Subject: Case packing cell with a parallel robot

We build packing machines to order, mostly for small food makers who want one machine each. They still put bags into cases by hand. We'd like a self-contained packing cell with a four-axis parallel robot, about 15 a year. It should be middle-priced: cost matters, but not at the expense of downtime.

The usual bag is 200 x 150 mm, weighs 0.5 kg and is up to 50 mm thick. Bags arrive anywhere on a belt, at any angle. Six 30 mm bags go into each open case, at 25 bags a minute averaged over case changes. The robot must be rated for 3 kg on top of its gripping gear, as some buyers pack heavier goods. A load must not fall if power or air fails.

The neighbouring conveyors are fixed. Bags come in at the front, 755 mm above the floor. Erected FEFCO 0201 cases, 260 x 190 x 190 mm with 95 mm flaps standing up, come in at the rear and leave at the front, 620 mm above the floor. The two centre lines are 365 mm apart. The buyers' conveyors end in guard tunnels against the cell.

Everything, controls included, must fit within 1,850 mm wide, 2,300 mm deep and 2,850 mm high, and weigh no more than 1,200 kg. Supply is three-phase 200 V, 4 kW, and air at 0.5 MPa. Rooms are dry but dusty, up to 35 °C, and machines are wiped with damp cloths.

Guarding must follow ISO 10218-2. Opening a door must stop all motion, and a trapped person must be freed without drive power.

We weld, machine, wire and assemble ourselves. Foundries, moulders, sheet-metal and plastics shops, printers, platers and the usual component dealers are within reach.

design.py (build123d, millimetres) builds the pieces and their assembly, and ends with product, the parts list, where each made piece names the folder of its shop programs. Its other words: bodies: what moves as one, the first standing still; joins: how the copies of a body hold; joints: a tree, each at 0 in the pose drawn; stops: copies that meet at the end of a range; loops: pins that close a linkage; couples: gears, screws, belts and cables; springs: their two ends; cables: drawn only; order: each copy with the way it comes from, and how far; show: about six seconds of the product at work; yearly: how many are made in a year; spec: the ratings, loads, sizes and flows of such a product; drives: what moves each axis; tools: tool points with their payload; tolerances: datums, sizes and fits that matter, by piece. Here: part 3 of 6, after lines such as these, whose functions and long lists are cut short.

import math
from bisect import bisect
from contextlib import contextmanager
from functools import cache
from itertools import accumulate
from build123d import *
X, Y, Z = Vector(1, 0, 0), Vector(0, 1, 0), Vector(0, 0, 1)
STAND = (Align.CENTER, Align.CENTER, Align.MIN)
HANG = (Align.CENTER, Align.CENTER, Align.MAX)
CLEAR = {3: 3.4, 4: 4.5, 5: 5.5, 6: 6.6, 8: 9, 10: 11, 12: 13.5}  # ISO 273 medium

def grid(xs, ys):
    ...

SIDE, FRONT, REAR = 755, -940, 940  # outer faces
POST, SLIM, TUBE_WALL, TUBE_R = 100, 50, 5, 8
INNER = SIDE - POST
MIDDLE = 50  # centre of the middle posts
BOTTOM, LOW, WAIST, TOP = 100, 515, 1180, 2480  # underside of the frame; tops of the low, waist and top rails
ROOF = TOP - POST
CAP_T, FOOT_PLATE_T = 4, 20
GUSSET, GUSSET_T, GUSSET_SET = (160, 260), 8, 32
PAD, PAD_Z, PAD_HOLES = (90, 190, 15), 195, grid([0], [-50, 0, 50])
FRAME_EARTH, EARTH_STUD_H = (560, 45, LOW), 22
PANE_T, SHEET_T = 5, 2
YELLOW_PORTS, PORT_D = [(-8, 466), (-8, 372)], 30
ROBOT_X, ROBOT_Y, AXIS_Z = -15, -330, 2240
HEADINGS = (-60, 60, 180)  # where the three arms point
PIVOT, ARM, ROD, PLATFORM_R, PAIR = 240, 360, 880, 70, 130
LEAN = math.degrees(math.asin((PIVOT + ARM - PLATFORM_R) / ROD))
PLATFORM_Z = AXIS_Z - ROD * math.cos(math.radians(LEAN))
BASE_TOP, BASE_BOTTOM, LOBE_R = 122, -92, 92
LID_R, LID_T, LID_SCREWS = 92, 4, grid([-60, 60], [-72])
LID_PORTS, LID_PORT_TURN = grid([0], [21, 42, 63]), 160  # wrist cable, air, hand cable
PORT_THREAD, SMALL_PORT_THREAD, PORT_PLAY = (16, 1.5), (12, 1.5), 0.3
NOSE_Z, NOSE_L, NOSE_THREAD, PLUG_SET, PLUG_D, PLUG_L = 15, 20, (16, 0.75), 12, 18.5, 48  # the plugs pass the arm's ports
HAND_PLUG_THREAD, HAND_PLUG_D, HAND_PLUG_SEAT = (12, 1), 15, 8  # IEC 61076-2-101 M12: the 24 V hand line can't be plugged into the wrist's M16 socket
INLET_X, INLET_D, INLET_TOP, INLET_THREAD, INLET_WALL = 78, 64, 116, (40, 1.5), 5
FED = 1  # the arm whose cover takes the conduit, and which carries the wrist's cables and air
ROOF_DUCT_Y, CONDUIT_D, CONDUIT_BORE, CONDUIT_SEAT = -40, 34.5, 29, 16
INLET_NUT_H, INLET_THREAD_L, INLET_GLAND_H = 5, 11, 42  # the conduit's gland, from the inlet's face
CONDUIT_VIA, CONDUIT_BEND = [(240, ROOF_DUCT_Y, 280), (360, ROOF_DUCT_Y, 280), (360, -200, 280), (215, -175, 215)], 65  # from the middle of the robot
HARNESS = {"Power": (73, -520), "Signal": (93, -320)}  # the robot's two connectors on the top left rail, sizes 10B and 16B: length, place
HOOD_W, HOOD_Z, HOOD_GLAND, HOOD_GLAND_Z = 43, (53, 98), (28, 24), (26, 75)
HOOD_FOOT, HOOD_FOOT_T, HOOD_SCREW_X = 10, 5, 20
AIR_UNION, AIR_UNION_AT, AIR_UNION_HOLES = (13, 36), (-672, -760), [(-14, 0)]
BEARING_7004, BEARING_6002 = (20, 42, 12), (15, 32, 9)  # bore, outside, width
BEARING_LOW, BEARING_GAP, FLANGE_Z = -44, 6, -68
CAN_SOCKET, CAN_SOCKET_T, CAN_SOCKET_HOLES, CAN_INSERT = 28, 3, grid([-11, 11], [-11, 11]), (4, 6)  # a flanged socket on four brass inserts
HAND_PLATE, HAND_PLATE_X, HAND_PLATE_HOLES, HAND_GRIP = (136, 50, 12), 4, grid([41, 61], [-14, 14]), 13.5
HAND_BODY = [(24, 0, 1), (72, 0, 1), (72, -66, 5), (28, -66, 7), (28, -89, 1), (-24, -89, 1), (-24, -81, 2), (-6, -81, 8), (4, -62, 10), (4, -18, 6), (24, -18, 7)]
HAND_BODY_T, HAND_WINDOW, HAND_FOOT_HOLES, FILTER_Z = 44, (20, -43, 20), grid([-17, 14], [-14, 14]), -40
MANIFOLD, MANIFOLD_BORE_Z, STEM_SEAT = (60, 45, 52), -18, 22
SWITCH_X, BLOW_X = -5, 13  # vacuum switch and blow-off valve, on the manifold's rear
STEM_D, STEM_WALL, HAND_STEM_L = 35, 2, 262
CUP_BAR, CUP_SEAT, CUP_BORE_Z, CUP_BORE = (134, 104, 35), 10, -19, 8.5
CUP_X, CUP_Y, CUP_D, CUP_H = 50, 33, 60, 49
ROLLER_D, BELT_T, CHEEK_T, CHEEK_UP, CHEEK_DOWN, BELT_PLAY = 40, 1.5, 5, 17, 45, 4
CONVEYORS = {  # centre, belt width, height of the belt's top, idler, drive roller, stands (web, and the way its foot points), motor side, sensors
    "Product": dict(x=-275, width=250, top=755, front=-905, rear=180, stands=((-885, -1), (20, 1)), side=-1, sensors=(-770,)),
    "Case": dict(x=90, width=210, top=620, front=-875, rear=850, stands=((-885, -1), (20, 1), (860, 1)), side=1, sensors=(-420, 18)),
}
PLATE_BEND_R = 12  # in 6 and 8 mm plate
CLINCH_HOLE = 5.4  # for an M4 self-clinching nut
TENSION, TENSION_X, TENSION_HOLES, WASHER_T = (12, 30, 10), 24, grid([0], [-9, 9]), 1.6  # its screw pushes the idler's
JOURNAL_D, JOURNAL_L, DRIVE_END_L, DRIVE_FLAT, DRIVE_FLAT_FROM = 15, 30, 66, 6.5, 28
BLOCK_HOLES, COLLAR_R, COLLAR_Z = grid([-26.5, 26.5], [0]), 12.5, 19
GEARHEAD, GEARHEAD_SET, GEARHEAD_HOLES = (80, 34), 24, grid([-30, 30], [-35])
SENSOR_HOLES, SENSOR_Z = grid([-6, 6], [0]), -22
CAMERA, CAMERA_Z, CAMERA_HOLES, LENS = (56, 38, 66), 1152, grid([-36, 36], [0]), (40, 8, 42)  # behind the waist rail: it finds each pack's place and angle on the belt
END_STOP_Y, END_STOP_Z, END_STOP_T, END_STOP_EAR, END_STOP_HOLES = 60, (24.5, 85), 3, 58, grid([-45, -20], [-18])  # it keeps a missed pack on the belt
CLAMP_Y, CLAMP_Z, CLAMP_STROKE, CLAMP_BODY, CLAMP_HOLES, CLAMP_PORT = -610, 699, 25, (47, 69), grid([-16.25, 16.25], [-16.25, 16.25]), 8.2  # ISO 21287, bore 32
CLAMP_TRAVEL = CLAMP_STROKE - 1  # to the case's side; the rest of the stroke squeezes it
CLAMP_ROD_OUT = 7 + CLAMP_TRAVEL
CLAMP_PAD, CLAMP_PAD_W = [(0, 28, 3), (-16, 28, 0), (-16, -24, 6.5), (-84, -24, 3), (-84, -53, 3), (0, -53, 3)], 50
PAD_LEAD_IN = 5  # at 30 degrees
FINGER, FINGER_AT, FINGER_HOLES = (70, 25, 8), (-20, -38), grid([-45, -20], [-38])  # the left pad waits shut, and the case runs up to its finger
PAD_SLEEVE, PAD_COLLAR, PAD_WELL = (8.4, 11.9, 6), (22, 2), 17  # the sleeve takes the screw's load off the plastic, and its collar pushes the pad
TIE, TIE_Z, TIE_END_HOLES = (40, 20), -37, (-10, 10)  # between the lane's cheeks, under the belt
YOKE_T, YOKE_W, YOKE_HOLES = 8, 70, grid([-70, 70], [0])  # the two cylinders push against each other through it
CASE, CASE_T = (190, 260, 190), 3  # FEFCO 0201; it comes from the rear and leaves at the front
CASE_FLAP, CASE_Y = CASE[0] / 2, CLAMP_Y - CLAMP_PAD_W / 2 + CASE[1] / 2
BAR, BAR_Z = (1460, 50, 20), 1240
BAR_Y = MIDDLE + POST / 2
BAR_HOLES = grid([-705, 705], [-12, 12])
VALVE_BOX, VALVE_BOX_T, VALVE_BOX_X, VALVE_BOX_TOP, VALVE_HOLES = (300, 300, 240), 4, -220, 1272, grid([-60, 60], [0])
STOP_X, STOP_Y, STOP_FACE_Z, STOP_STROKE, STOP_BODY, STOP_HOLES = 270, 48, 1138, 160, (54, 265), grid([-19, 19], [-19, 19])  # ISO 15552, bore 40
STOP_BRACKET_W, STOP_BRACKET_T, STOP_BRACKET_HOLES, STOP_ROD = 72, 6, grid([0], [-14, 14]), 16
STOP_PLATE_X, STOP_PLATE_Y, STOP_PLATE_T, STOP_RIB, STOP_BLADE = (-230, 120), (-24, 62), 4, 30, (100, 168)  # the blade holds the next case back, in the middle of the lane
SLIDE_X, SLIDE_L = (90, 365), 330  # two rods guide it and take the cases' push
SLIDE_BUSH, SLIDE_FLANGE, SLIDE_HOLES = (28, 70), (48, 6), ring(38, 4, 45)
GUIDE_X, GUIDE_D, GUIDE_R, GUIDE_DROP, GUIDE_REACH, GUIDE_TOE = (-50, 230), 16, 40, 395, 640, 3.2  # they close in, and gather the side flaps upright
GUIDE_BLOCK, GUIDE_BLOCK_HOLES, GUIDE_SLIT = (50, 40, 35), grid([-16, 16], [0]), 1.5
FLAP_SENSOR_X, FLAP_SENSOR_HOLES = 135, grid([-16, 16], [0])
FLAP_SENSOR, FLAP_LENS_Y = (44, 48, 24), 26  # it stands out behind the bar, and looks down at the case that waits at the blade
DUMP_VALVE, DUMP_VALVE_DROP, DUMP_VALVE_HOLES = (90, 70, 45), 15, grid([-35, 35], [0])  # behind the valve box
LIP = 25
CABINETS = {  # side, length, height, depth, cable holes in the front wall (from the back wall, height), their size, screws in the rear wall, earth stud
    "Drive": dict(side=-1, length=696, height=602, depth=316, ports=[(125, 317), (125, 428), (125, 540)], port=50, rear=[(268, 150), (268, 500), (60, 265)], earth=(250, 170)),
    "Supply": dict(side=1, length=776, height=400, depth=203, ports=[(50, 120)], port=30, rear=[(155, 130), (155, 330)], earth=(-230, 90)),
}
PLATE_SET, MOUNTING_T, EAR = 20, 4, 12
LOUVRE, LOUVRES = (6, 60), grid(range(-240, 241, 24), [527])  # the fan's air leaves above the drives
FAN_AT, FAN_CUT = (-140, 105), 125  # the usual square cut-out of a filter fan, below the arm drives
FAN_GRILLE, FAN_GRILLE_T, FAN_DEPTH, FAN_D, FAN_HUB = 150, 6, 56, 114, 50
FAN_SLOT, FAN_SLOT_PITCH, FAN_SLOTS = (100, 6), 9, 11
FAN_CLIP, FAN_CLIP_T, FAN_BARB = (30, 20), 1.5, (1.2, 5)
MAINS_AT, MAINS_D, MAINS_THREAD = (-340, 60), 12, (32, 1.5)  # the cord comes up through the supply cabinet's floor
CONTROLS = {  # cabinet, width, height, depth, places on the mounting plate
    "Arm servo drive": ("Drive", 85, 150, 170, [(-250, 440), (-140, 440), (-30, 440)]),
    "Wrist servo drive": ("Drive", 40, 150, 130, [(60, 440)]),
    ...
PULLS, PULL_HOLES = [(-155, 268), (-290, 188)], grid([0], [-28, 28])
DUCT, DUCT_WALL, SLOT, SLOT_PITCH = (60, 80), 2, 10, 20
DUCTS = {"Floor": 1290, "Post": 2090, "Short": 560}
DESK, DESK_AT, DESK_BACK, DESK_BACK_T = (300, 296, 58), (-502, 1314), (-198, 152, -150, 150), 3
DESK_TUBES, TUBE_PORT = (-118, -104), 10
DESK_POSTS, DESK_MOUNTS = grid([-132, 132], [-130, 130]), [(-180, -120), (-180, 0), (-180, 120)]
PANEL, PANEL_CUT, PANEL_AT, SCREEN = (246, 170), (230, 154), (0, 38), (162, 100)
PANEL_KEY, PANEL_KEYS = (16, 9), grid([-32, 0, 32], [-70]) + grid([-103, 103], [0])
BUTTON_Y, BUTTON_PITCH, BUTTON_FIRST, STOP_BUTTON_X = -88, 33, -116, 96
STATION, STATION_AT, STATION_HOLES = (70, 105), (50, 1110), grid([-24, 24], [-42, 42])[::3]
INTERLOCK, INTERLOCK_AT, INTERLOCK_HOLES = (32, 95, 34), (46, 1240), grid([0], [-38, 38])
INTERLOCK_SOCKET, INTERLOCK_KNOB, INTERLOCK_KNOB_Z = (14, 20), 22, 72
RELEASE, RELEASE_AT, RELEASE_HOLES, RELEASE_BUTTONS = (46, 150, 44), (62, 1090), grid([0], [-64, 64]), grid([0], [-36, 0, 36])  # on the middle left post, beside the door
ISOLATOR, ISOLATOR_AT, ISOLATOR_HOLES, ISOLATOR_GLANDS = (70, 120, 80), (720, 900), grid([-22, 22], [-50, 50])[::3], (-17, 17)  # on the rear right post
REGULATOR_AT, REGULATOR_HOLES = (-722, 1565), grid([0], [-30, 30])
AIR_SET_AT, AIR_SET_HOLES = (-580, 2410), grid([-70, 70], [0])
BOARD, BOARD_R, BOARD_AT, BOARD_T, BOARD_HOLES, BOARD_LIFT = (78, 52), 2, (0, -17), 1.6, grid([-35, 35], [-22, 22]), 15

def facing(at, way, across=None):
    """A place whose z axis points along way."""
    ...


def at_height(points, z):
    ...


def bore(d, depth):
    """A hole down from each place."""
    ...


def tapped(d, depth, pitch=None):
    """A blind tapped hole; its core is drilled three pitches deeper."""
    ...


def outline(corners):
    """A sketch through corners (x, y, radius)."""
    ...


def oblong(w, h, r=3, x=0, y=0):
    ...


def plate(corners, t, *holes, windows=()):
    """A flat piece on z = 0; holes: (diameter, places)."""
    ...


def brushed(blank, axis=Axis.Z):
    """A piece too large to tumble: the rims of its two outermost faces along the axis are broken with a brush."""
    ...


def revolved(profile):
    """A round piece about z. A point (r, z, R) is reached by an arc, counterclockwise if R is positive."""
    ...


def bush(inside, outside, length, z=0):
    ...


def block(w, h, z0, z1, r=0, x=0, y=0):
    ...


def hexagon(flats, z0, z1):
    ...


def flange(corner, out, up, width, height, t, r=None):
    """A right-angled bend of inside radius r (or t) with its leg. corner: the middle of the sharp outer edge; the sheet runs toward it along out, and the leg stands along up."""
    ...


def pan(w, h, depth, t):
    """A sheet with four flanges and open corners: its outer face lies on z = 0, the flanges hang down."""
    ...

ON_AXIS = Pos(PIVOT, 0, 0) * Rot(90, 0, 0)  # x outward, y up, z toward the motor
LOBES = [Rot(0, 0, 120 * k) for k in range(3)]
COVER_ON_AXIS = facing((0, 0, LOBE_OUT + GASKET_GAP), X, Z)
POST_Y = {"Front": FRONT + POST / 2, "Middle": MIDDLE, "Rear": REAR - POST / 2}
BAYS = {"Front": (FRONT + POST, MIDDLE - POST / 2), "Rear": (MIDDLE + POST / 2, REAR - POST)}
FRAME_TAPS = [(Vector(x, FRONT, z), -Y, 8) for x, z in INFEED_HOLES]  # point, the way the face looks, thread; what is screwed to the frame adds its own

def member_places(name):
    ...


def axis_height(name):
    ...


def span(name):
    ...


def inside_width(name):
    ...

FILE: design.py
def axle_profile(name):
    half, seat = inside_width(name) / 2, (BEARING_6002[0] + 0.01) / 2
    end = [(0, half), (seat - 0.6, half), (seat, half - 0.6), (seat, half - 2 - BEARING_6002[2]), (9, half - 2 - BEARING_6002[2])]
    return [(r, -z) for r, z in end] + end[::-1]


def make_axle(name):
    with BuildPart() as part:
        add(revolved(axle_profile(name)))
        with Locations(*[facing((0, 0, s * inside_width(name) / 2), Z * s) for s in (-1, 1)]):
            tapped(6, 14)
    return part.part


def make_idler_bearing_inner_ring():
    return bush(BEARING_6002[0], 20.4, BEARING_6002[2])


def make_idler_bearing_outer_ring():
    return bush(20.5, BEARING_6002[1], BEARING_6002[2])


def make_belt(name):
    with BuildPart() as part:
        with BuildSketch():
            with Locations((span(name) / 2, 0)):
                SlotCenterToCenter(span(name), ROLLER_D + 2 * BELT_T)
                SlotCenterToCenter(span(name), ROLLER_D, mode=Mode.SUBTRACT)
        extrude(amount=CONVEYORS[name]["width"] / 2, both=True)
    return part.part


def make_flange_bearing_housing():
    with BuildPart() as part:
        with BuildSketch():
            SlotCenterToCenter(2 * BLOCK_HOLES[1][0], 14)
            Circle(19)
        extrude(amount=6)
        Cylinder(19, 14, align=STAND)
        add(revolved([(0, 0), (10.55, 0), (10.55, 2.9), (14.05, 2.9), (14.05, 12.1), (10.55, 12.1), (10.55, 14), (0, 14)]), mode=Mode.SUBTRACT)
        with Locations(*at_height(BLOCK_HOLES, 6)):
            bore(CLEAR[5], 6)
    return part.part


def make_flange_bearing_ring():
    r = JOURNAL_D / 2 + 0.01
    with BuildPart() as part:
        add(revolved([(r, 1), (10.5, 1), (10.5, 3), (14, 3), (14, 12), (10.5, 12), (10.5, 15), (COLLAR_R, 15), (COLLAR_R, 23), (r, 23)]))
        with Locations(facing((0, COLLAR_R, COLLAR_Z), Y)):
            bore(4, COLLAR_R)
    return part.part


def make_gear_motor_case():
    side, deep = GEARHEAD
    z1 = GEARHEAD_SET + deep
    with BuildPart() as part:
        add(block(side, side + 30, GEARHEAD_SET, z1, 8, y=-20))
        with Locations(*GEARHEAD_HOLES):  # feet
            Cylinder(6, GEARHEAD_SET, align=STAND)
        add(block(side - 12, side - 22, z1, z1 + 52, 8, y=-45))
        with Locations((0, -45, z1 + 52)):  # encoder
            Cylinder(22, 14, align=STAND)
        add(revolved([(0, GEARHEAD_SET), (12.55, GEARHEAD_SET), (12.55, GEARHEAD_SET + 9.9), (16.05, GEARHEAD_SET + 9.9), (16.05, z1 - 9.9), (12.55, z1 - 9.9), (12.55, z1), (0, z1)]), mode=Mode.SUBTRACT)
        with Locations(*at_height(GEARHEAD_HOLES, z1 + 52)):
            bore(CLEAR[5], z1 + 52)
            bore(11, z1 + 52 - 30)
    return part.part


def make_gear_motor_hub():
    z1 = GEARHEAD_SET + GEARHEAD[1]
    with BuildPart() as part:
        add(revolved([(JOURNAL_D / 2 + 0.01, GEARHEAD_SET), (12.5, GEARHEAD_SET), (12.5, GEARHEAD_SET + 10), (16, GEARHEAD_SET + 10), (16, z1 - 10), (12.5, z1 - 10), (12.5, z1), (JOURNAL_D / 2 + 0.01, z1)]))
        add(block(2, 9, GEARHEAD_SET, z1, x=DRIVE_FLAT + 1.01))
    return part.part


def make_photo_sensor():
    with BuildPart() as part:
        add(block(20, 76, 0, 12, 2, y=30))
        with Locations(facing((0, 58, 0), -Z)):
            bore(10, 1)
        with Locations(*at_height(SENSOR_HOLES, 12)):
            bore(CLEAR[3], 12)
    return part.part


def make_camera():
    """It hangs on the rail's back, y up; its lens and ring light look down."""
    (w, h, deep), (d, high, z) = CAMERA, LENS
    with BuildPart() as part:
        add(plate(oblong(w + 28, h - 8), 3, (CLEAR[4], CAMERA_HOLES)))
        add(block(w, h, 3, deep, 4))
        with Locations(facing((0, -h / 2 - high, z), -Y)):
            Cylinder(d / 2, high, align=HANG)
            bore(d / 2, 2)
    return part.part


def make_end_stop():
    """Its web bridges the belt on y = 0; z counts from the rollers' axes."""
    t, (low, high), half = END_STOP_T, END_STOP_Z, inside_width("Product") / 2 + CHEEK_T
    with BuildPart() as part:
        add(block(2 * (half - t), t, low, high, y=t / 2))
        for s in (-1, 1):
            add(flange((s * (half + t), t, (low + high) / 2), X * s, -Y, high - low, END_STOP_EAR, t))
            add(block(t, END_STOP_EAR - 4 * t, END_STOP_HOLES[0][1] - 9, low, x=s * (half + t / 2), y=-END_STOP_EAR / 2 - t))
            with Locations(*[facing((s * (half + t), y, z), X * s) for y, z in END_STOP_HOLES]):
                bore(CLEAR[5], t)
    return part.part

CLAMP_REACH = CASE[0] / 2 - CLAMP_PAD[1][0] + PAD_COLLAR[1] + CLAMP_ROD_OUT + CLAMP_BODY[1]  # from the lane's centre to the cylinder's rear face


def make_lane_tie():
    half = inside_width("Case") / 2
    with BuildPart() as part:
        Box(2 * half, *TIE)
        with Locations(*[facing((s * half, y, 0), X * s) for s in (-1, 1) for y in TIE_END_HOLES]):
            tapped(5, 10)
        with Locations(*[facing((x, y, -TIE[1] / 2), -Z) for x, y in YOKE_HOLES]):
            tapped(6, 11)
    return part.part


def clamp_yoke_blank():
    """It hangs under z = 0, and carries a cylinder on each leg."""
    t, rise = YOKE_T, CLAMP_Z - axis_height("Case") - TIE_Z + TIE[1] / 2
    with BuildPart() as part:
        add(block(2 * (CLAMP_REACH - PLATE_BEND_R), YOKE_W, -t, 0))
        with Locations(*YOKE_HOLES):
            bore(CLEAR[6], t)
        for s in (-1, 1):
            add(flange((s * (CLAMP_REACH + t), 0, -t), X * s, Z, YOKE_W, t + rise + CLAMP_BODY[0] / 2 + 6, t, PLATE_BEND_R))
            with Locations(*[facing((s * (CLAMP_REACH + t), y, rise + z), X * s) for y, z in CLAMP_HOLES]):
                bore(CLEAR[6], t)
    return part.part


def make_clamp_yoke():
    return brushed(clamp_yoke_blank(), Axis.Y)


def make_clamp_cylinder_body():
    side, length = CLAMP_BODY
    with BuildPart() as part:
        add(block(side, side, 0, length, 4.7))
        with PolarLocations(side / 2, 2):  # sensor grooves
            Box(7, 5, length, align=STAND, mode=Mode.SUBTRACT)
        with Locations((0, 0, length)):
            bore(12.1, 10)
        add(bush(0, 32.1, CLAMP_STROKE + 12, length - CLAMP_STROKE - 22), mode=Mode.SUBTRACT)
        with Locations(*[facing((x, y, 0), -Z) for x, y in CLAMP_HOLES]):
            bore(6, 12)
        with Locations(*[facing((0, side / 2, z), Y) for z in (CLAMP_PORT, length - CLAMP_PORT)]):  # push-in fittings with flow controls
            Cylinder(5, 10, align=STAND)
    return part.part


def make_clamp_cylinder_rod():
    z0, z1 = CLAMP_BODY[1] - CLAMP_STROKE - 22 + CLAMP_TRAVEL, CLAMP_BODY[1] + CLAMP_ROD_OUT
    with BuildPart() as part:
        add(revolved([(0, z0), (16, z0), (16, z0 + 12), (6, z0 + 12), (6, z1), (0, z1)]))
        with Locations((0, 0, z1)):
            bore(8, 14)
    return part.part


def make_clamp_pad():
    """Its face lies on x = 0, y is up; the tail slides under the cylinder and keeps it from turning."""
    with BuildPart() as part:
        with BuildSketch(Plane.XY.offset(-CLAMP_PAD_W / 2)):
            add(outline(CLAMP_PAD))
        extrude(amount=CLAMP_PAD_W)
        for s in (-1, 1):
            split(bisect_by=Plane((-PAD_LEAD_IN, 0, s * CLAMP_PAD_W / 2), z_dir=(math.sqrt(3), 0, s)), keep=Keep.BOTTOM)
        with Locations(*at_height(FINGER_HOLES, CLAMP_PAD_W / 2)):
            tapped(5, 19)
        with Locations(facing((0, 0, 0), X)):
            bore(round(PAD_SLEEVE[1]), -CLAMP_PAD[1][0])
            bore(PAD_WELL, -CLAMP_PAD[1][0] - PAD_SLEEVE[2])
    return part.part


def make_stop_finger():
    return plate(oblong(*FINGER[:2], 4, *FINGER_AT), FINGER[2], (CLEAR[5], FINGER_HOLES))


def make_pad_sleeve():
    with BuildPart() as part:
        add(bush(*PAD_SLEEVE))
        add(bush(PAD_SLEEVE[0], *PAD_COLLAR, -PAD_COLLAR[1]))
    return part.part


def make_pad_washer():
    return bush(8.4, 16, WASHER_T)


def make_case():
    w, length, h = CASE
    with BuildPart() as part:
        Box(w, length, h + CASE_FLAP, align=STAND)
        with Locations((0, 0, CASE_T)):
            Box(w - 2 * CASE_T, length - 2 * CASE_T, h + CASE_FLAP, align=STAND, mode=Mode.SUBTRACT)
        with Locations(*at_height(grid([-w / 2, w / 2], [-length / 2, length / 2]), h)):  # slots between the flaps
            Box(4 * CASE_T, 4 * CASE_T, CASE_FLAP, align=STAND, mode=Mode.SUBTRACT)
    return part.part


# ================================================================ cross bar, case stop, flap guides
def bar_holes():
    """Holes through the cross bar, by their size; those of a thread's size are tapped."""
    def at(holes, *places):
        return [(x0 + x, y) for x0 in places for x, y in holes]

    return {CLEAR[5]: BAR_HOLES + at(STOP_BRACKET_HOLES, STOP_X), CLEAR[6]: at(VALVE_HOLES, VALVE_BOX_X), 5: at(DUMP_VALVE_HOLES, VALVE_BOX_X), 6: at(GUIDE_BLOCK_HOLES, *GUIDE_X, *SLIDE_X)}


def make_cross_bar():
    with BuildPart() as part:
        add(plate(oblong(*BAR[:2], 0), BAR[2], *bar_holes().items()))
        with Locations(*[facing((FLAP_SENSOR_X + x, BAR[1] / 2, BAR[2] / 2), Y) for x, _ in FLAP_SENSOR_HOLES]):
            tapped(4, 10)
    return part.part


def make_valve_box():
    with BuildPart() as part:
        add(pan(*VALVE_BOX, VALVE_BOX_T))
        with Locations(*[facing((x, VALVE_BOX[1] / 2, BAR_Z - VALVE_BOX_TOP), Y) for x, _ in VALVE_HOLES]):
            bore(CLEAR[6], VALVE_BOX_T)
    return part.part


def make_valve_block():
    with BuildPart() as part:
        add(block(150, 90, 0, 24, 2, y=-28))
        with GridLocations(26, 0, 5, 1):
            add(block(22, 84, 24, 62, 2, y=-28))
        with Locations(*[facing((x, y, 0), -Z) for x, y in VALVE_HOLES]):
            bore(6, 14)
    return part.part


def make_dump_valve():
    with BuildPart() as part:
        add(block(*DUMP_VALVE[:2], 0, DUMP_VALVE[2], 4, y=-DUMP_VALVE_DROP))
        with Locations(facing((25, -DUMP_VALVE_DROP - DUMP_VALVE[1] / 2, DUMP_VALVE[2] / 2), -Y)):  # silencer
            Cylinder(10, 40, align=STAND)
        with Locations(*at_height(DUMP_VALVE_HOLES, DUMP_VALVE[2])):
            bore(CLEAR[5], DUMP_VALVE[2])
    return part.part


def make_stop_bracket():
    """The cylinder stands on z = 0, on the origin; the tall leg lies against the cross bar."""
    t, back = STOP_BRACKET_T, BAR_Y - STOP_Y
    with BuildPart() as part:
        add(block(STOP_BRACKET_W, 2 * (back - t - PLATE_BEND_R), -t, 0))
        add(flange((0, back, -t), Y, Z, STOP_BRACKET_W, BAR_Z + BAR[1] / 2 - STOP_FACE_Z + t, t, PLATE_BEND_R))
        bore(35.2, t)
        with Locations(*STOP_HOLES):
            bore(CLEAR[6], t)
        with Locations(*[facing((x, back, BAR_Z - STOP_FACE_Z + z), Y) for x, z in STOP_BRACKET_HOLES]):
            bore(5, t)
    return part.part


def make_stop_cylinder_body():
    side, length = STOP_BODY
    with BuildPart() as part:
        add(block(side, side, 0, 33, 5))
        add(block(side - 4, side - 4, 33, length - 33, 7))
        add(block(side, side, length - 33, length, 5))
        Cylinder(17.5, 21, align=HANG)
        add(bush(0, STOP_ROD + 0.1, 61, -21), mode=Mode.SUBTRACT)
        add(bush(0, 40.1, STOP_STROKE + 25, 40), mode=Mode.SUBTRACT)
        with Locations(*[facing((x, y, 0), -Z) for x, y in STOP_HOLES]):
            bore(6, 16)
        with Locations(*[facing((side / 2, 0, z), X) for z in (16, length - 16)]):  # push-in fittings with flow controls
            Cylinder(7, 14, align=STAND)
    return part.part


def make_stop_cylinder_rod():
    with BuildPart() as part:
        add(bush(0, 12, 24, -54))
        add(bush(0, STOP_ROD, STOP_STROKE + 70, -30))
        add(bush(0, 40, 25, STOP_STROKE + 40))
    return part.part


SLIDES = [(x - STOP_X, BAR_Y - GUIDE_D - STOP_Y) for x in SLIDE_X]


def make_stop_plate():
    t, (x0, x1), (y0, y1), (wide, drop) = STOP_PLATE_T, STOP_PLATE_X, STOP_PLATE_Y, STOP_BLADE
    with BuildPart() as part:
        add(plate([(x0, y0, 0), (x1, y0, 0), (x1, y1, 8), (x0, y1, 8)], t, (CLEAR[12], [(0, 0)]), (GUIDE_D + 3, SLIDES), (4, [(x + a, y + b) for x, y in SLIDES for a, b in SLIDE_HOLES])))
        add(flange(((x0 + x1) / 2, y0 - 2 * t, t), -Y, -Z, x1 - x0, STOP_RIB, t))
        with BuildSketch(Plane.XZ.offset(t - y0)):
            add(outline([(x0, t - STOP_RIB, 0), (x0, t - drop, 8), (x0 + wide, t - drop, 8), (x0 + wide, t - STOP_RIB, 0)]))
        extrude(amount=t)
    return part.part


def make_slide_rod():
    return bush(0, GUIDE_D, SLIDE_L, -SLIDE_L)


def make_slide_bush():
    with BuildPart() as part:
        add(bush(GUIDE_D + 0.04, *SLIDE_BUSH))
        add(bush(GUIDE_D + 0.04, *SLIDE_FLANGE))
        with Locations(*at_height(SLIDE_HOLES, SLIDE_FLANGE[1])):
            bore(CLEAR[4], SLIDE_FLANGE[1])
    return part.part


def make_guide_block():
    """The screw across its slit draws it shut on the rod."""
    with BuildPart() as part:
        add(block(*GUIDE_BLOCK[:2], 0, GUIDE_BLOCK[2]))
        with Locations(facing((0, GUIDE_BLOCK[1] / 2, GUIDE_D), Y)):
            bore(GUIDE_D, GUIDE_BLOCK[1])
        with Locations(*at_height(GUIDE_BLOCK_HOLES, GUIDE_BLOCK[2])):
            bore(CLEAR[6], GUIDE_BLOCK[2])
        with Locations((GUIDE_BLOCK[0] / 2, 0, GUIDE_D)):
            Box(*GUIDE_BLOCK[:2], GUIDE_SLIT, mode=Mode.SUBTRACT)
    return part.part


def make_flap_guide():
    with BuildPart() as part:
        with BuildLine(Plane.YZ) as path:
            FilletPolyline((0, 0), (0, -GUIDE_DROP), (-GUIDE_REACH, -GUIDE_DROP), radius=GUIDE_R)
        with BuildSketch():
            Circle(GUIDE_D / 2)
        sweep(path=path.line)
    return part.part


def make_flap_sensor():
    with BuildPart() as part:
        add(block(*FLAP_SENSOR[:2], 0, FLAP_SENSOR[2], 3, y=(FLAP_SENSOR[1] - BAR[2]) / 2))
        with Locations(facing((0, FLAP_LENS_Y, 0), -Z)):
            bore(16, 1)
        with Locations(*at_height(FLAP_SENSOR_HOLES, FLAP_SENSOR[2])):
            bore(CLEAR[4], FLAP_SENSOR[2])
            bore(8, 12)
    return part.part


# ================================================================ cabinets and electrics
def lip_holes(name):
    c = CABINETS[name]
    return grid([-c["length"] / 2 + 40, 0, c["length"] / 2 - 40], [LIP / 2 + 2, c["height"] - LIP / 2 - 2])


def floor_holes(name):
    c = CABINETS[name]
    return [(s * (c["length"] / 2 - 100), c["depth"] - 60) for s in (-1, 1)]


def make_cabinet_shell(name):
    """The back lies on z = 0 and the floor on y = 0; it opens toward +z."""
    c, t = CABINETS[name], SHEET_T
    length, h, deep = c["length"], c["height"], c["depth"]
    with BuildPart() as part:
        add(block(length, h - 4 * t, 0, t, y=h / 2))
        for y, out in ((0, -Y), (h, Y)):
            add(flange((0, y, 0), out, Z, length, deep - 2 * t, t))
            add(flange((0, y, deep), Z, -out, length, LIP, t))
        with Locations(*at_height(lip_holes(name), deep)):
            bore(CLINCH_HOLE, t)
        with Locations(*[facing((x, t, z), Y) for x, z in floor_holes(name)]):
            bore(CLEAR[6], t)
        if name == "Supply":
            with Locations(facing((MAINS_AT[0], t, MAINS_AT[1]), Y)):
                bore(MAINS_THREAD[0] + 0.5, t)
    return part.part


def cabinet_wall(name, *holes):
    c = CABINETS[name]
    return plate(oblong(c["depth"], c["height"], 2 * SHEET_T, c["depth"] / 2, c["height"] / 2), SHEET_T, *holes)


def cabinet_front_blank(name):
    return cabinet_wall(name, (CABINETS[name]["port"], CABINETS[name]["ports"]))


def make_cabinet_front(name):
    return brushed(cabinet_front_blank(name))


def rear_port(name):
    c = CABINETS[name]
    return c["depth"] - 138, 360


def cabinet_rear_blank(name):
    return cabinet_wall(name, (CLEAR[6], CABINETS[name]["rear"]), (PORT_D, [rear_port(name)]))


def make_cabinet_rear(name):
    return brushed(cabinet_rear_blank(name))


def pull_holes():
    return [(x + a, y + b) for x, y in PULLS for a, b in PULL_HOLES]


def make_cabinet_cover(name):
    c = CABINETS[name]
    pulls, vents = ([(CLEAR[4], pull_holes())], []) if name == "Supply" else ([], [oblong(FAN_CUT, FAN_CUT, 2, *FAN_AT), *(oblong(*LOUVRE, 2, x, y) for x, y in LOUVRES)])
    return plate(oblong(c["length"], c["height"] - 4, 3, 0, c["height"] / 2), SHEET_T, (CLEAR[5], lip_holes(name)), *pulls, windows=vents)


def make_cabinet_fan():
    """A filter fan: its grille lies on the sheet at z = 0, and it blows toward -z through a finger guard."""
    wall, (wide, long), (barb, ramp) = (FAN_CUT - 1) / 2, FAN_CLIP, FAN_BARB
    with BuildPart() as part:
        add(block(FAN_GRILLE, FAN_GRILLE, 0, FAN_GRILLE_T, 4))
        add(block(2 * wall, 2 * wall, -FAN_DEPTH, 0, 3))
        add(bush(FAN_HUB, FAN_D, FAN_DEPTH - 2, 2 - FAN_DEPTH), mode=Mode.SUBTRACT)
        with GridLocations(0, FAN_SLOT_PITCH, 1, FAN_SLOTS):
            add(block(*FAN_SLOT, 0, FAN_GRILLE_T), mode=Mode.SUBTRACT)
            add(block(*FAN_SLOT, -FAN_DEPTH, 2 - FAN_DEPTH), mode=Mode.SUBTRACT)
        for s in (-1, 1):  # spring clips behind the sheet
            add(block(4 * FAN_CLIP_T, wide + 2, -SHEET_T - long, 0, x=s * wall), mode=Mode.SUBTRACT)
            with BuildSketch(Plane.XZ):
                clip = [(-FAN_CLIP_T, 0), (-FAN_CLIP_T, long), (0, long), (0, ramp), (barb, 1), (barb, 0)]
                Polygon(*[(s * (wall + x), -SHEET_T - z) for x, z in clip][::s], align=None)
            extrude(amount=wide / 2, both=True)
    return part.part


def control_ears(h):
    return grid([0], [-h / 2 - EAR / 2, h / 2 + EAR / 2])


def make_mounting_plate(name):
    c = CABINETS[name]
    holes = [(x + a, y + b) for home, _, h, _, places in CONTROLS.values() if home == name for x, y in places for a, b in control_ears(h)]
    return plate(oblong(c["length"], c["height"] - 60, 0, 0, c["height"] / 2), MOUNTING_T, (4, holes))


def make_control(name):
    """A control unit: its case, mounting ears, cooling slots and terminal blocks."""
    _, w, h, deep, _ = CONTROLS[name]
    with BuildPart() as part:
        add(block(w, h, 0, deep - 10, 2))
        add(block(min(w, 30), h + 2 * EAR, 0, 3))
        with GridLocations(0, 0.6 * h, 1, 2):
            add(block(0.7 * w, 0.22 * h, deep - 10, deep))
        with Locations(*[(0, s * h / 2, deep * z) for s in (-1, 1) for z in (0.25, 0.4, 0.55)]):
            Box(0.7 * w, 4, 4, mode=Mode.SUBTRACT)
        with Locations(*at_height(control_ears(h), 3)):
            bore(CLEAR[4], 3)
    return part.part


def make_earth_stud():
    with BuildPart() as part:
        add(hexagon(10, 0, 12))
        Cylinder(3, EARTH_STUD_H, align=STAND)
    return part.part


def make_cover_pull():
    with BuildPart() as part:
        add(block(26, 80, 0, 9, 12))
        add(block(14, 38, 2, 9, 6), mode=Mode.SUBTRACT)
        with Locations(*[facing((x, y, 0), -Z) for x, y in PULL_HOLES]):
            bore(4, 7)
    return part.part


def grommet(hole, wall=4):
    r = hole / 2
    lip = 1.1 * r
    return revolved([(r - wall, -SHEET_T - 3), (lip, -SHEET_T - 3), (lip, -SHEET_T), (r, -SHEET_T), (r, 0), (lip, 0), (lip, 3), (r - wall, 3)])


def make_tube_grommet():
    return grommet(TUBE_PORT, 1.9)


def make_large_grommet():
    return grommet(CABINETS["Drive"]["port"])


def make_small_grommet():
    return grommet(PORT_D)


def gland(thread, length, flats, high, cable):
    with BuildPart() as part:
        add(hexagon(flats, 0, 0.25 * high))
        add(revolved([(0, -length), (thread / 2, -length), (thread / 2, 0.25 * high), (flats / 2, 0.25 * high), (flats / 2, 0.8 * high), (0.4 * flats, high), (0, high)]))
        Cylinder(cable / 2, 4 * high, mode=Mode.SUBTRACT)
    return part.part


def elbow(d, nose):
    """The body of a panel fitting, whose nose turns toward +x."""
    with BuildPart() as part:
        add(revolved([(0, 0), (d / 2, 0), (d / 2, NOSE_Z + d / 2 - 1), (d / 2 - 2, NOSE_Z + d / 2 + 1, 2), (0, NOSE_Z + d / 2 + 1)]))
        with Locations(facing((NOSE_L, 0, NOSE_Z), X)):
            Cylinder(nose / 2, NOSE_L, align=HANG)
    return part.part


def screwed_elbow(thread, flats, d, nose):
    with BuildPart() as part:
        add(hexagon(flats, 0, 4))
        Cylinder(thread / 2, 8, align=HANG)
        add(elbow(d, nose))
    return part.part


def make_angled_socket():
    return screwed_elbow(PORT_THREAD[0], 20, 18, NOSE_THREAD[0])


def make_air_elbow():
    return screwed_elbow(SMALL_PORT_THREAD[0], 15, 13, 11)


def make_hand_socket():
    with BuildPart() as part:
        add(screwed_elbow(SMALL_PORT_THREAD[0], 17, 16, HAND_PLUG_D))
        with Locations(facing((NOSE_L, 0, NOSE_Z), X)):
            bore(HAND_PLUG_THREAD[0], HAND_PLUG_SEAT + 1)
    return part.part


def make_hand_plug():
    r, length = HAND_PLUG_D / 2, PLUG_SET + PLUG_L - NOSE_L
    return revolved([(0, -HAND_PLUG_SEAT), (HAND_PLUG_THREAD[0] / 2, -HAND_PLUG_SEAT), (HAND_PLUG_THREAD[0] / 2, 0), (r, 0), (r, 10), (r - 1, 11), (r - 1, length - 12), (4, length), (0, length)])


def make_flanged_socket():
    with BuildPart() as part:
        add(plate(oblong(CAN_SOCKET, CAN_SOCKET), CAN_SOCKET_T, (CLEAR[3], CAN_SOCKET_HOLES)))
        Cylinder(PORT_THREAD[0] / 2, 8, align=HANG)
        add(elbow(18, NOSE_THREAD[0]))
    return part.part


def make_cable_plug():
    r, deep = PLUG_D / 2, NOSE_L - PLUG_SET
    return revolved([(0, deep), (NOSE_THREAD[0] / 2, deep), (NOSE_THREAD[0] / 2, 0), (r, 0), (r, 14), (r - 1, 15), (r - 1, PLUG_L - 12), (5, PLUG_L), (0, PLUG_L)])


def make_socket_nut():
    return make_nut(PORT_THREAD[0], 19, 4)


def make_mains_gland():
    return gland(MAINS_THREAD[0], 11, 36, 32, MAINS_D)


def make_mains_nut():
    return make_nut(MAINS_THREAD[0], 41, 6)


def make_gland_nut():
    return make_nut(12, 15, 4)


def make_inlet_nut():
    return make_nut(INLET_THREAD[0], 45, INLET_NUT_H)


def make_conduit_gland():
    r, inside, floor = INLET_THREAD[0] / 2, CONDUIT_BORE / 2, INLET_GLAND_H - CONDUIT_SEAT
    return revolved([(inside + 2, -INLET_THREAD_L), (r, -INLET_THREAD_L), (r, 0), (r + 5, 0), (r + 5, 22), (r + 2, 24), (r + 2, INLET_GLAND_H - 2), (r, INLET_GLAND_H),
                     (CONDUIT_D / 2, INLET_GLAND_H), (CONDUIT_D / 2, floor), (inside, floor), (inside, 0)])


def hood_holes(name):
    return grid([-HOOD_SCREW_X, HOOD_SCREW_X], [s * (HARNESS[name][0] + HOOD_FOOT) / 2 for s in (-1, 1)])


def connector_half(name, z0, z1, gland_z):
    """Along y, with its gland toward -y."""
    length = HARNESS[name][0]
    with BuildPart() as part:
        add(block(HOOD_W, length, z0, z1, 6))
        with Locations(facing((0, -length / 2, gland_z), -Y)):
            Cylinder(HOOD_GLAND[0] / 2, HOOD_GLAND[1], align=STAND)
    return part.part


def make_harness_socket(name):
    with BuildPart() as part:
        add(plate(oblong(HOOD_W + HOOD_FOOT, HARNESS[name][0] + 2 * HOOD_FOOT, 5), HOOD_FOOT_T, (CLEAR[5], hood_holes(name))))
        add(connector_half(name, HOOD_FOOT_T, HOOD_Z[0], HOOD_GLAND_Z[0]))
        for s in (-1, 1):  # the locking lever
            add(block(3, 40, HOOD_Z[0] - 16, HOOD_Z[0] + 12, x=s * (HOOD_W + 3) / 2))
    return part.part


def make_harness_plug(name):
    return connector_half(name, *HOOD_Z, HOOD_GLAND_Z[1])


def make_air_union():
    d, length = AIR_UNION
    with BuildPart() as part:
        add(plate(oblong(26, 14, 2, -7), 4, (CLEAR[4], AIR_UNION_HOLES)))
        with Locations(facing((0, 0, d / 2 + 1), Y)):
            Cylinder(d / 2, length)
    return part.part


def conduit_path():
    """From inside the roof duct into the gland."""
    inlet = Plane(Rot(0, 0, HEADINGS[FED]) * ON_AXIS * COVER_ON_AXIS * facing((INLET_X, 0, -INLET_TOP - INLET_GLAND_H), -Z))
    with BuildLine() as path:
        FilletPolyline(*CONDUIT_VIA, inlet.origin + inlet.z_dir * 70, inlet.origin - inlet.z_dir * CONDUIT_SEAT, radius=CONDUIT_BEND)
    return path.wire()


def make_conduit():
    path = conduit_path()
    with BuildPart() as part:
        with BuildSketch(Plane(path @ 0, z_dir=path % 0)):
            Circle(CONDUIT_D / 2)
            Circle(CONDUIT_BORE / 2, mode=Mode.SUBTRACT)
        sweep(path=path)
    return part.part


def make_inlet_plug():
    with BuildPart() as part:
        add(revolved([(0, -INLET_THREAD_L), (INLET_THREAD[0] / 2, -INLET_THREAD_L), (INLET_THREAD[0] / 2, 0), (23, 0), (23, 3), (22, 4), (0, 4)]))
        add(hexagon(10, -3, 4), mode=Mode.SUBTRACT)
    return part.part


def duct_holes(name):
    count = round(DUCTS[name] / 900) + 1
    return [(0, (k / (count - 1) - 0.5) * (DUCTS[name] - 190)) for k in range(count)]


def make_duct(name):
    """It runs along y, on z = 0."""
    (w, h), t, length = DUCT, DUCT_WALL, DUCTS[name]
    half = [(w / 2, 0), (w / 2, h - 9), (w / 2 - 2.4, h - 7), (w / 2 - 2.4, h - 5), (w / 2 - 1.5, h - 5), (w / 2 - 1.5, h - 1.5), (w / 2 - 4.4, h - 1.5), (w / 2 - 4.4, h - 8), (w / 2 - t, h - 10), (w / 2 - t, t)]
    with BuildPart() as part:
        with BuildSketch(Plane.XZ):
            Polygon(*half, *[(-x, z) for x, z in half[::-1]], align=None)
        extrude(amount=length / 2, both=True)
        with Locations((0, 0, 12)):
            with GridLocations(0, SLOT_PITCH, 1, length // SLOT_PITCH - 1):
                Box(w, SLOT, h - 24, align=STAND, mode=Mode.SUBTRACT)
        with Locations(*at_height(duct_holes(name), t)):
            bore(CLEAR[5], t)
    return part.part


def make_duct_lid(name):
    w, h = DUCT
    half = [(w / 2, h), (w / 2, h - 6.6), (w / 2 - 1.5, h - 6.6), (w / 2 - 2.1, h - 5.6), (w / 2 - 2.1, h - 5.05), (w / 2 - 1.45, h - 5.05), (w / 2 - 1.45, h - 1.5)]
    with BuildPart() as part:
        with BuildSketch(Plane.XZ):
            Polygon(*half[::-1], *[(-x, z) for x, z in half], align=None)
        extrude(amount=DUCTS[name] / 2, both=True)
    return part.part


BUTTONS = [(BUTTON_FIRST + k * BUTTON_PITCH, BUTTON_Y) for k in range(6)]


def make_operator_box():
    with BuildPart() as part:
        add(pan(*DESK, SHEET_T))
        add(block(*PANEL_CUT, -SHEET_T, 0, 1, *PANEL_AT), mode=Mode.SUBTRACT)
        for d, places in ((16.2, BUTTONS), (22.3, [(STOP_BUTTON_X, BUTTON_Y)]), (CLEAR[4], DESK_POSTS)):
            with Locations(*places):
                bore(d, SHEET_T)
        with Locations(*[facing((x, DESK[1] / 2, -DESK[2] / 2), Y) for x in DESK_TUBES]):
            bore(TUBE_PORT, SHEET_T)
    return part.part


def make_operator_back():
    x0, x1, y0, y1 = DESK_BACK
    return plate(oblong(x1 - x0, y1 - y0, 3, (x0 + x1) / 2, (y0 + y1) / 2), DESK_BACK_T, (CLEAR[6], DESK_MOUNTS), (CLEAR[4], DESK_POSTS), windows=[oblong(70, 100, 15, -105, -44)])


def spacer(d, length, flats, stud=0):
    with BuildPart() as part:
        add(hexagon(flats, 0, length))
        with Locations((0, 0, length)):
            bore(d, 2.5 * d)
        if stud:
            Cylinder(d / 2, stud, align=HANG)
        else:
            Cylinder(d / 2, 2.5 * d, align=STAND, mode=Mode.SUBTRACT)
    return part.part


def make_operator_spacer():
    return spacer(4, DESK[2] - SHEET_T, 7)


def make_board_standoff():
    return spacer(3, BOARD_LIFT, 5.5, LID_T)


def make_touch_panel():
    with BuildPart() as part:
        add(block(*PANEL, 0, 6, 4))
        add(block(PANEL_CUT[0] - 1, PANEL_CUT[1] - 1, -40, 0, 2))
        add(block(*SCREEN, 4, 6), mode=Mode.SUBTRACT)
        add(block(SCREEN[0] + 11, SCREEN[1] + 11, 1.5, 4.5), mode=Mode.SUBTRACT)
        with Locations(*PANEL_KEYS):
            add(block(*PANEL_KEY, 6, 7, 2))
        for s in (-1, 1):  # spring clips behind the sheet
            add(block(2.4, 30, -SHEET_T - 4, -SHEET_T, x=s * (PANEL_CUT[0] / 2 - 0.5)))
    return part.part


def make_touch_screen():
    return block(SCREEN[0] + 8, SCREEN[1] + 8, 3, 4.5)


def make_touch_screen_bed():
    with BuildPart() as part:
        add(block(SCREEN[0] + 11, SCREEN[1] + 11, 1.5, 3.4))
        add(block(*SCREEN, 1.5, 3.4), mode=Mode.SUBTRACT)
    return part.part


def make_push_button():
    return revolved([(0, -38), (7, -38), (7, -14), (8, -14), (8, 0), (12, 0), (12, 6), (10, 6), (10, 9), (0, 9.5)])


def make_button_nut():
    return bush(16, 21, 5)


def make_stop_button_body():
    return revolved([(0, -46), (10.5, -46), (10.5, -14), (11, -14), (11, 0), (28, 0), (28, 1.5), (14, 1.5), (14, 12), (0, 12)])


def make_stop_button_head():
    return revolved([(0, 12), (10, 12), (10, 20), (20, 21), (20, 28), (0, 33, 45)])


def make_stop_button_nut():
    return bush(22, 29, 6)


def make_stop_station_base():
    with BuildPart() as part:
        add(block(*STATION, 0, 32, 6))
        with Locations(*at_height(STATION_HOLES, 32)):
            bore(CLEAR[4], 32)
            bore(8, 22)
    return part.part


def make_stop_station_lid():
    with BuildPart() as part:
        add(block(*STATION, 32, 62, 6))
        fillet(part.edges().group_by(Axis.Z)[-1], 4)
        with Locations(*at_height(STATION_HOLES, 62)):
            bore(8, 30)
    return part.part


def make_stop_station_head():
    return revolved([(0, 62), (12, 62), (12, 74), (18, 75), (18, 84), (0, 88, 45)])


def make_interlock_switch():
    with BuildPart() as part:
        add(block(*INTERLOCK[:2], 0, INTERLOCK[2], 3))
        with Locations(facing((0, -INTERLOCK[1] / 2, INTERLOCK[2] / 2), -Y)):
            Cylinder(7, 18, align=STAND)
        with Locations(*at_height(INTERLOCK_HOLES, INTERLOCK[2])):
            bore(CLEAR[4], INTERLOCK[2])
            bore(8, INTERLOCK[2] - 10)
        with Locations((0, 0, INTERLOCK[2])):
            bore(*INTERLOCK_SOCKET)
    return part.part


def make_interlock_plug():
    r, face, knob, z = INTERLOCK_SOCKET[0] / 2 - 0.05, INTERLOCK[2], INTERLOCK_KNOB, INTERLOCK_KNOB_Z
    return revolved([(0, face - INTERLOCK_SOCKET[1]), (r, face - INTERLOCK_SOCKET[1]), (r, face), (4, face + 3), (4, z), (knob / 2, z), (knob / 2, z + knob - 2), (knob / 2 - 2, z + knob, 2), (0, z + knob)])


def make_release_station():
    """A guarded button for each arm's brake."""
    w, h, deep = RELEASE
    with BuildPart() as part:
        add(block(w, h, 0, deep, 4))
        with Locations(*at_height(RELEASE_BUTTONS, deep)):
            add(revolved([(0, 0), (14, 0), (14, 8), (11.5, 8), (11.5, 4), (0, 4)]))
        with Locations(*at_height(RELEASE_HOLES, deep)):
            bore(CLEAR[4], deep)
            bore(8, deep - 10)
    return part.part


def make_isolator_box():
    w, h, deep = ISOLATOR
    with BuildPart() as part:
        add(block(w, h, 0, deep, 6))
        with Locations(*[facing((x, -h / 2, deep / 2), -Y) for x in ISOLATOR_GLANDS]):
            Cylinder(13, 26, align=STAND)
        with Locations(*at_height(ISOLATOR_HOLES, deep)):
            bore(CLEAR[4], deep)
            bore(8, deep - 10)
    return part.part


def make_isolator_handle():
    with BuildPart() as part:
        add(bush(0, 56, 8, ISOLATOR[2]))
        add(block(14, 56, ISOLATOR[2] + 8, ISOLATOR[2] + 30, 5))
        with Locations(facing((0, 18, ISOLATOR[2] + 18), X)):  # for a padlock
            Cylinder(4, 14, mode=Mode.SUBTRACT)
    return part.part


def make_hand_regulator():
    with BuildPart() as part:
        add(block(44, 78, 0, 3, 3))
        add(block(50, 42, 3, 46, 5))
        with Locations(facing((0, 21, 26), Y)):
            Cylinder(15, 24, align=STAND)
        with Locations(*at_height(REGULATOR_HOLES, 50)):
            bore(CLEAR[4], 50)
            bore(9, 47)
        with Locations(facing((-20, -15, 24), (-1, -1, 0))):
            Cylinder(6, 14, align=STAND)
    return part.part


def make_regulator_gauge():
    with BuildPart() as part:
        with Locations((-46, -41, 10)):
            add(revolved([(0, 0), (23, 0), (23, 30), (20, 30), (20, 27), (0, 27)]))
        add(make_hand_regulator(), mode=Mode.SUBTRACT)
    return part.part


def make_air_set():
    """Shut-off valve, filter regulator and mist separator on their bracket."""
    with BuildPart() as part:
        add(block(220, 150, 0, 3, 5, y=-55))
        add(block(200, 46, 3, 58, 4, y=-108))
        for x, drop in ((-15, 130), (65, 120)):
            with Locations(facing((x, -131, 32), -Y)):
                add(revolved([(0, 0), (24, 0), (24, drop - 30), (8, drop - 12), (8, drop), (0, drop)]))
        with Locations(facing((-15, -85, 32), Y)):
            Cylinder(18, 40, align=STAND)
        with Locations(*at_height(AIR_SET_HOLES, 3)):
            bore(CLEAR[5], 3)
    return part.part


def make_air_set_knob():
    with BuildPart() as part:
        with Locations(facing((-78, -85, 32), Y)):
            Cylinder(19, 34, align=STAND)
    return part.part


# ================================================================ fasteners
def screw(d, length, head, key):
    """head: its profile, from the bearing face up; key: across flats and depth of the socket."""
    with BuildPart() as part:
        add(revolved([(0, -length), (0.4 * d, -length), (d / 2, -length + 0.1 * d), *head]))
        add(hexagon(key[0], head[-1][1] - key[1], head[-1][1]), mode=Mode.SUBTRACT)
    return part.part


def make_cap_screw(d, length):
    r, key = {3: (2.75, 2.5), 4: (3.5, 3), 5: (4.25, 4), 6: (5, 5), 8: (6.5, 6), 10: (8, 8), 12: (9, 10)}[d]  # ISO 4762
    return screw(d, length, [(d / 2, 0), (r, 0), (r, 0.9 * d), (r - 0.1 * d, d), (0, d)], (key, 0.55 * d))


def make_button_screw(d, length):
    r, key = {4: (3.8, 2.5), 5: (4.75, 3), 6: (5.25, 4)}[d]  # ISO 7380
    return screw(d, length, [(d / 2, 0), (r, 0), (r, 0.08 * d), (0.42 * d, 0.55 * d, d), (0, 0.55 * d)], (key, 0.33 * d))


def make_countersunk_screw(d, length):
    return screw(d, length, [(d / 2, -0.62 * d), (1.12 * d, 0), (0, 0)], (0.6 * d, 0.38 * d))  # ISO 10642


def make_set_screw(d, length):
    return screw(d, length, [(d / 2, 0), (0, 0)], (d / 2, 0.4 * length))  # ISO 4026


def make_hexagon_screw(d, length):
    with BuildPart() as part:  # ISO 4017
        add(revolved([(0, -length), (0.4 * d, -length), (d / 2, -length + 0.1 * d), (d / 2, 0), (0, 0)]))
        add(hexagon(1.6 * d, 0, 0.7 * d))
    return part.part


def make_nut(d, flats, high):
    with BuildPart() as part:
        add(hexagon(flats, 0, high))
        Cylinder(d / 2, high, align=STAND, mode=Mode.SUBTRACT)
    return part.part


def make_dowel(d, length):
    return revolved([(0, 0), (d / 2 - 0.5, 0), (d / 2, 0.5), (d / 2, length - 0.5), (d / 2 - 0.5, length), (0, length)])  # ISO 2338


# ================================================================ where each copy stands, and the order of assembly
# All screws of the robot, the hand, the cylinders and the conveyors' drives go in with medium thread lock.
PLACES, BODIES, JOINS, FASTENERS = {}, {"frame": []}, [], {}
JOINTS, LOOPS, COUPLES, DRIVES, STOPS, SPRINGS = [], [], [], [], [], []
STEPS = [[]]
STANDARDS = {"Cap": "ISO4762", "Button": "ISO7380", "Countersunk": "ISO10642", "Set": "ISO4026", "Hexagon": "ISO4017"}
HIGH_TENSILE = ["Cap screw M6x25", "Cap screw M5x20"]  # class 12.9: by friction, eleven M6 at 12 kN hold an arm up to 495 N m, and eight M5 at 6 to 9 kN a reducer up to 390 N m or more


def point(at, x=0, y=0, z=0):
    return (at * Pos(x, y, z)).position


def way(at, direction=Z):
    return point(at, *direction) - at.position


def numbers(vector):
    return [round(v, 5) for v in vector]


def place(piece, at, body="frame", **joins):
    """Adds a copy to a body; joins name the copies that it is welded, pressed or glued to."""
    PLACES.setdefault(piece, []).append(at)
    copy = f"{piece}-{len(PLACES[piece])}"
    BODIES.setdefault(body, []).append(copy)
    JOINS.extend([copy, other, kind] for kind, others in joins.items() for other in others)
    return copy


def step(copies, direction=None, travel=40, then=(), **more):
    """The copies leave their place along direction, and then by further straight moves."""
    if then:
        more["path"] = [numbers(move) for move in (direction * travel, *then)]
    elif direction is not None:
        more.update({"from": numbers(direction), "travel": travel})
    STEPS[-1].append({"put": copies, **more})
    return copies


def put(piece, at, direction=None, travel=40, body="frame", then=(), **joins):
    return step([place(piece, at, body, **joins)], direction, travel, then)[0]


@contextmanager
def aside(name, direction=None, travel=40, **more):
    """What is put inside is built on the bench first, and then brought in as one."""
    STEPS.append([])
    yield
    steps = STEPS.pop()
    STEPS[-1].append({"group": name, "steps": steps})
    step(["@" + name], direction, travel, **more)

def screws(kind, d, length, at, points, z=0, body="frame", frame=None, travel=None, then=()):
    """Screws whose heads bear on the height z of a place. frame: the height of the frame's face, which is tapped for them."""
    piece = f"{kind} screw M{d}x{length}"
    strong = piece in HIGH_TENSILE
    FASTENERS[piece] = {"bought": f"{STANDARDS[kind]} M{d}x{length}" + " 12.9" * strong, "finish": "blackened steel" if strong else "stainless steel"}
    if frame is not None:
        FRAME_TAPS.extend((point(at, x, y, frame), way(at), d) for x, y in points)
    return step([place(piece, at * Pos(x, y, z), body) for x, y in points], way(at), travel or length + 2, then)


def hinge(name, on, at, axis, moves=None, **more):
    JOINTS.append({"name": name, "type": "hinge", "on": on, "moves": moves or name, "at": numbers(at), "axis": numbers(axis), **more})


def front_face(x, z):
    return facing((x, FRONT, z), -Y, X)


def rear_face(x, z):
    return facing((x, REAR, z), Y, -X)


def side_face(s, y, z):
    return facing((s * SIDE, y, z), X * s, Y * s)


def panel(piece, at, holes, t):
    put(piece, at, way(at))
    screws("Button", 5, 12, at, holes, t, frame=0)


def build_frame():
    def member(name, direction, *others, copy=0):
        return put(name, member_places(name)[copy], direction, 120, weld=others)

    def pair(row):
        return f"{row} left post-1", f"{row} right post-1"

    member("Front left post", None)
    rails = [member(f"Front {level} rail", -Y, "Front left post-1") for level in ("bottom", "low", "waist", "top")]
    member("Front right post", X, *rails)
    for bay, row in (("Front", "Middle"), ("Rear", "Rear")):
        for copy, (hand, s) in enumerate((("right", 1), ("left", -1))):
            before = f"{'Front' if bay == 'Front' else 'Middle'} {hand} post-1"
            rails = [member(f"{bay} side {level} rail", X * s, before, copy=copy) for level in ("bottom", "waist", "top")]
            member(f"{row} {hand} post", Y, *rails)
    rail = member("Middle low rail", Z, *pair("Middle"))
    put("Earth stud", Pos(FRAME_EARTH), Z, weld=[rail])
    for level in ("bottom", "low", "waist", "top"):
        member(f"Rear {level} rail", Y, *pair("Rear"))
    member("Roof rail", Z, "Rear side top rail-1", "Rear side top rail-2")
    member("Front mullion", -Y, "Front waist rail-1", "Front top rail-1")
    member("Rear mullion", Y, "Rear waist rail-1", "Rear top rail-1")
    beams = [member("Front roof beam", Z, "Front top rail-1"), member("Rear roof beam", Z, "Roof rail-1", "Front roof beam-1"),
             member("Left roof beam", Z, "Front side top rail-2", "Rear roof beam-1", "Front roof beam-1")]
    member("Roof brace", Z, "Rear roof beam-1", "Front side top rail-1")
    put("Robot plate", BASE * Pos(0, 0, BASE_TOP), -Z, weld=beams)
    for copy, (hand, s) in enumerate((("right", 1), ("left", -1)), 1):
        x = s * (SIDE - POST / 2)
        for row, y in POST_Y.items():
            put("Post cap", Pos(x, y, TOP - CAP_T), Z, weld=[f"{row} {hand} post-1"])
            put("Foot plate", Pos(x, y, BOTTOM - FOOT_PLATE_T), -Z, weld=[f"{row} {hand} post-1"])
        corners = [((s * INNER, FRONT + GUSSET_SET + GUSSET_T / 2), -X * s, "Front", "Front top rail-1"), ((s * INNER, POST_Y["Rear"]), -X * s, "Rear", "Rear top rail-1"),
                   ((x, BAYS["Front"][0]), Y, "Front", f"Front side top rail-{copy}"), ((x, BAYS["Front"][1]), -Y, "Middle", f"Front side top rail-{copy}"),
                   ((x, BAYS["Rear"][0]), Y, "Middle", f"Rear side top rail-{copy}")]
        for corner, along, row, rail in corners:
            put("Gusset", facing((*corner, ROOF), along.cross(Z), along) * Pos(0, 0, -GUSSET_T / 2), -Z, weld=[f"{row} {hand} post-1", rail])
        put("Post pad", front_face(x, PAD_Z), -Y, weld=[f"Front {hand} post-1"])
        put("Post pad", side_face(s, MIDDLE, PAD_Z), X * s, weld=[f"Middle {hand} post-1"])
    for x, y in grid([-SIDE + POST / 2, SIDE - POST / 2], POST_Y.values()):
        with aside(f"foot {len(PLACES.get('Levelling foot', [])) + 1}", -Z, 60):
            put("Levelling foot", Pos(x, y, 0))
            put("Foot nut", Pos(x, y, BOTTOM - FOOT_PLATE_T - 18), Z, 80)


BASE = Pos(ROBOT_X, ROBOT_Y, AXIS_Z) * Rot(0, 0, HEADINGS[0])
LEGS = [BASE * lobe for lobe in LOBES]
AXES = [leg * ON_AXIS for leg in LEGS]
PAIRS = [leg * Pos(PIVOT + ARM, 0, 0) * Rot(0, LEAN, 0) for leg in LEGS]  # the rods hang along -z
LID = BASE * Pos(0, 0, BASE_BOTTOM - LID_T)
BOARD_PLACE = LID * Pos(*BOARD_AT, LID_T + BOARD_LIFT)
LID_FITTINGS = [LID * Pos(x, y, 0) * Rot(0, 0, LID_PORT_TURN) * facing((0, 0, 0), -Z, X) for x, y in LID_PORTS]
CONNECTORS = {name: Pos(POST / 2 - SIDE, y, TOP) for name, (_, y) in HARNESS.items()}
STAR = Pos(ROBOT_X, ROBOT_Y, PLATFORM_Z) * Rot(0, 0, HEADINGS[0])
SPINDLE_AT = Pos(ROBOT_X, ROBOT_Y, PLATFORM_Z)
FLANGE = SPINDLE_AT * Pos(0, 0, FLANGE_Z)
MANIFOLD_AT = FLANGE * Pos(0, 0, HAND_BODY[4][1] - HAND_PLATE[2])
CUP_BAR_AT = MANIFOLD_AT * Pos(0, 0, STEM_SEAT - MANIFOLD[2] - HAND_STEM_L + CUP_SEAT)
FILTER_AT = FLANGE * facing((HAND_BODY[1][0], 0, FILTER_Z - HAND_PLATE[2]), X, Z)
VALVE_AT = MANIFOLD_AT * facing((-MANIFOLD[0] / 2, 0, MANIFOLD_BORE_Z), -X, -Z)
EJECTOR_AT = MANIFOLD_AT * facing((MANIFOLD[0] / 2, 0, MANIFOLD_BORE_Z), X, Z)
SWITCH_AT = MANIFOLD_AT * facing((SWITCH_X, MANIFOLD[1] / 2, MANIFOLD_BORE_Z), Y)
BLOW_AT = MANIFOLD_AT * facing((BLOW_X, MANIFOLD[1] / 2, MANIFOLD_BORE_Z), Y, -Z)
TOOL = point(CUP_BAR_AT, z=-CUP_BAR[2] - CUP_H)


def plug_in(at, body="frame"):
    put("Cable plug", at * facing((PLUG_SET, 0, NOSE_Z), X), way(at, X), 12, body)
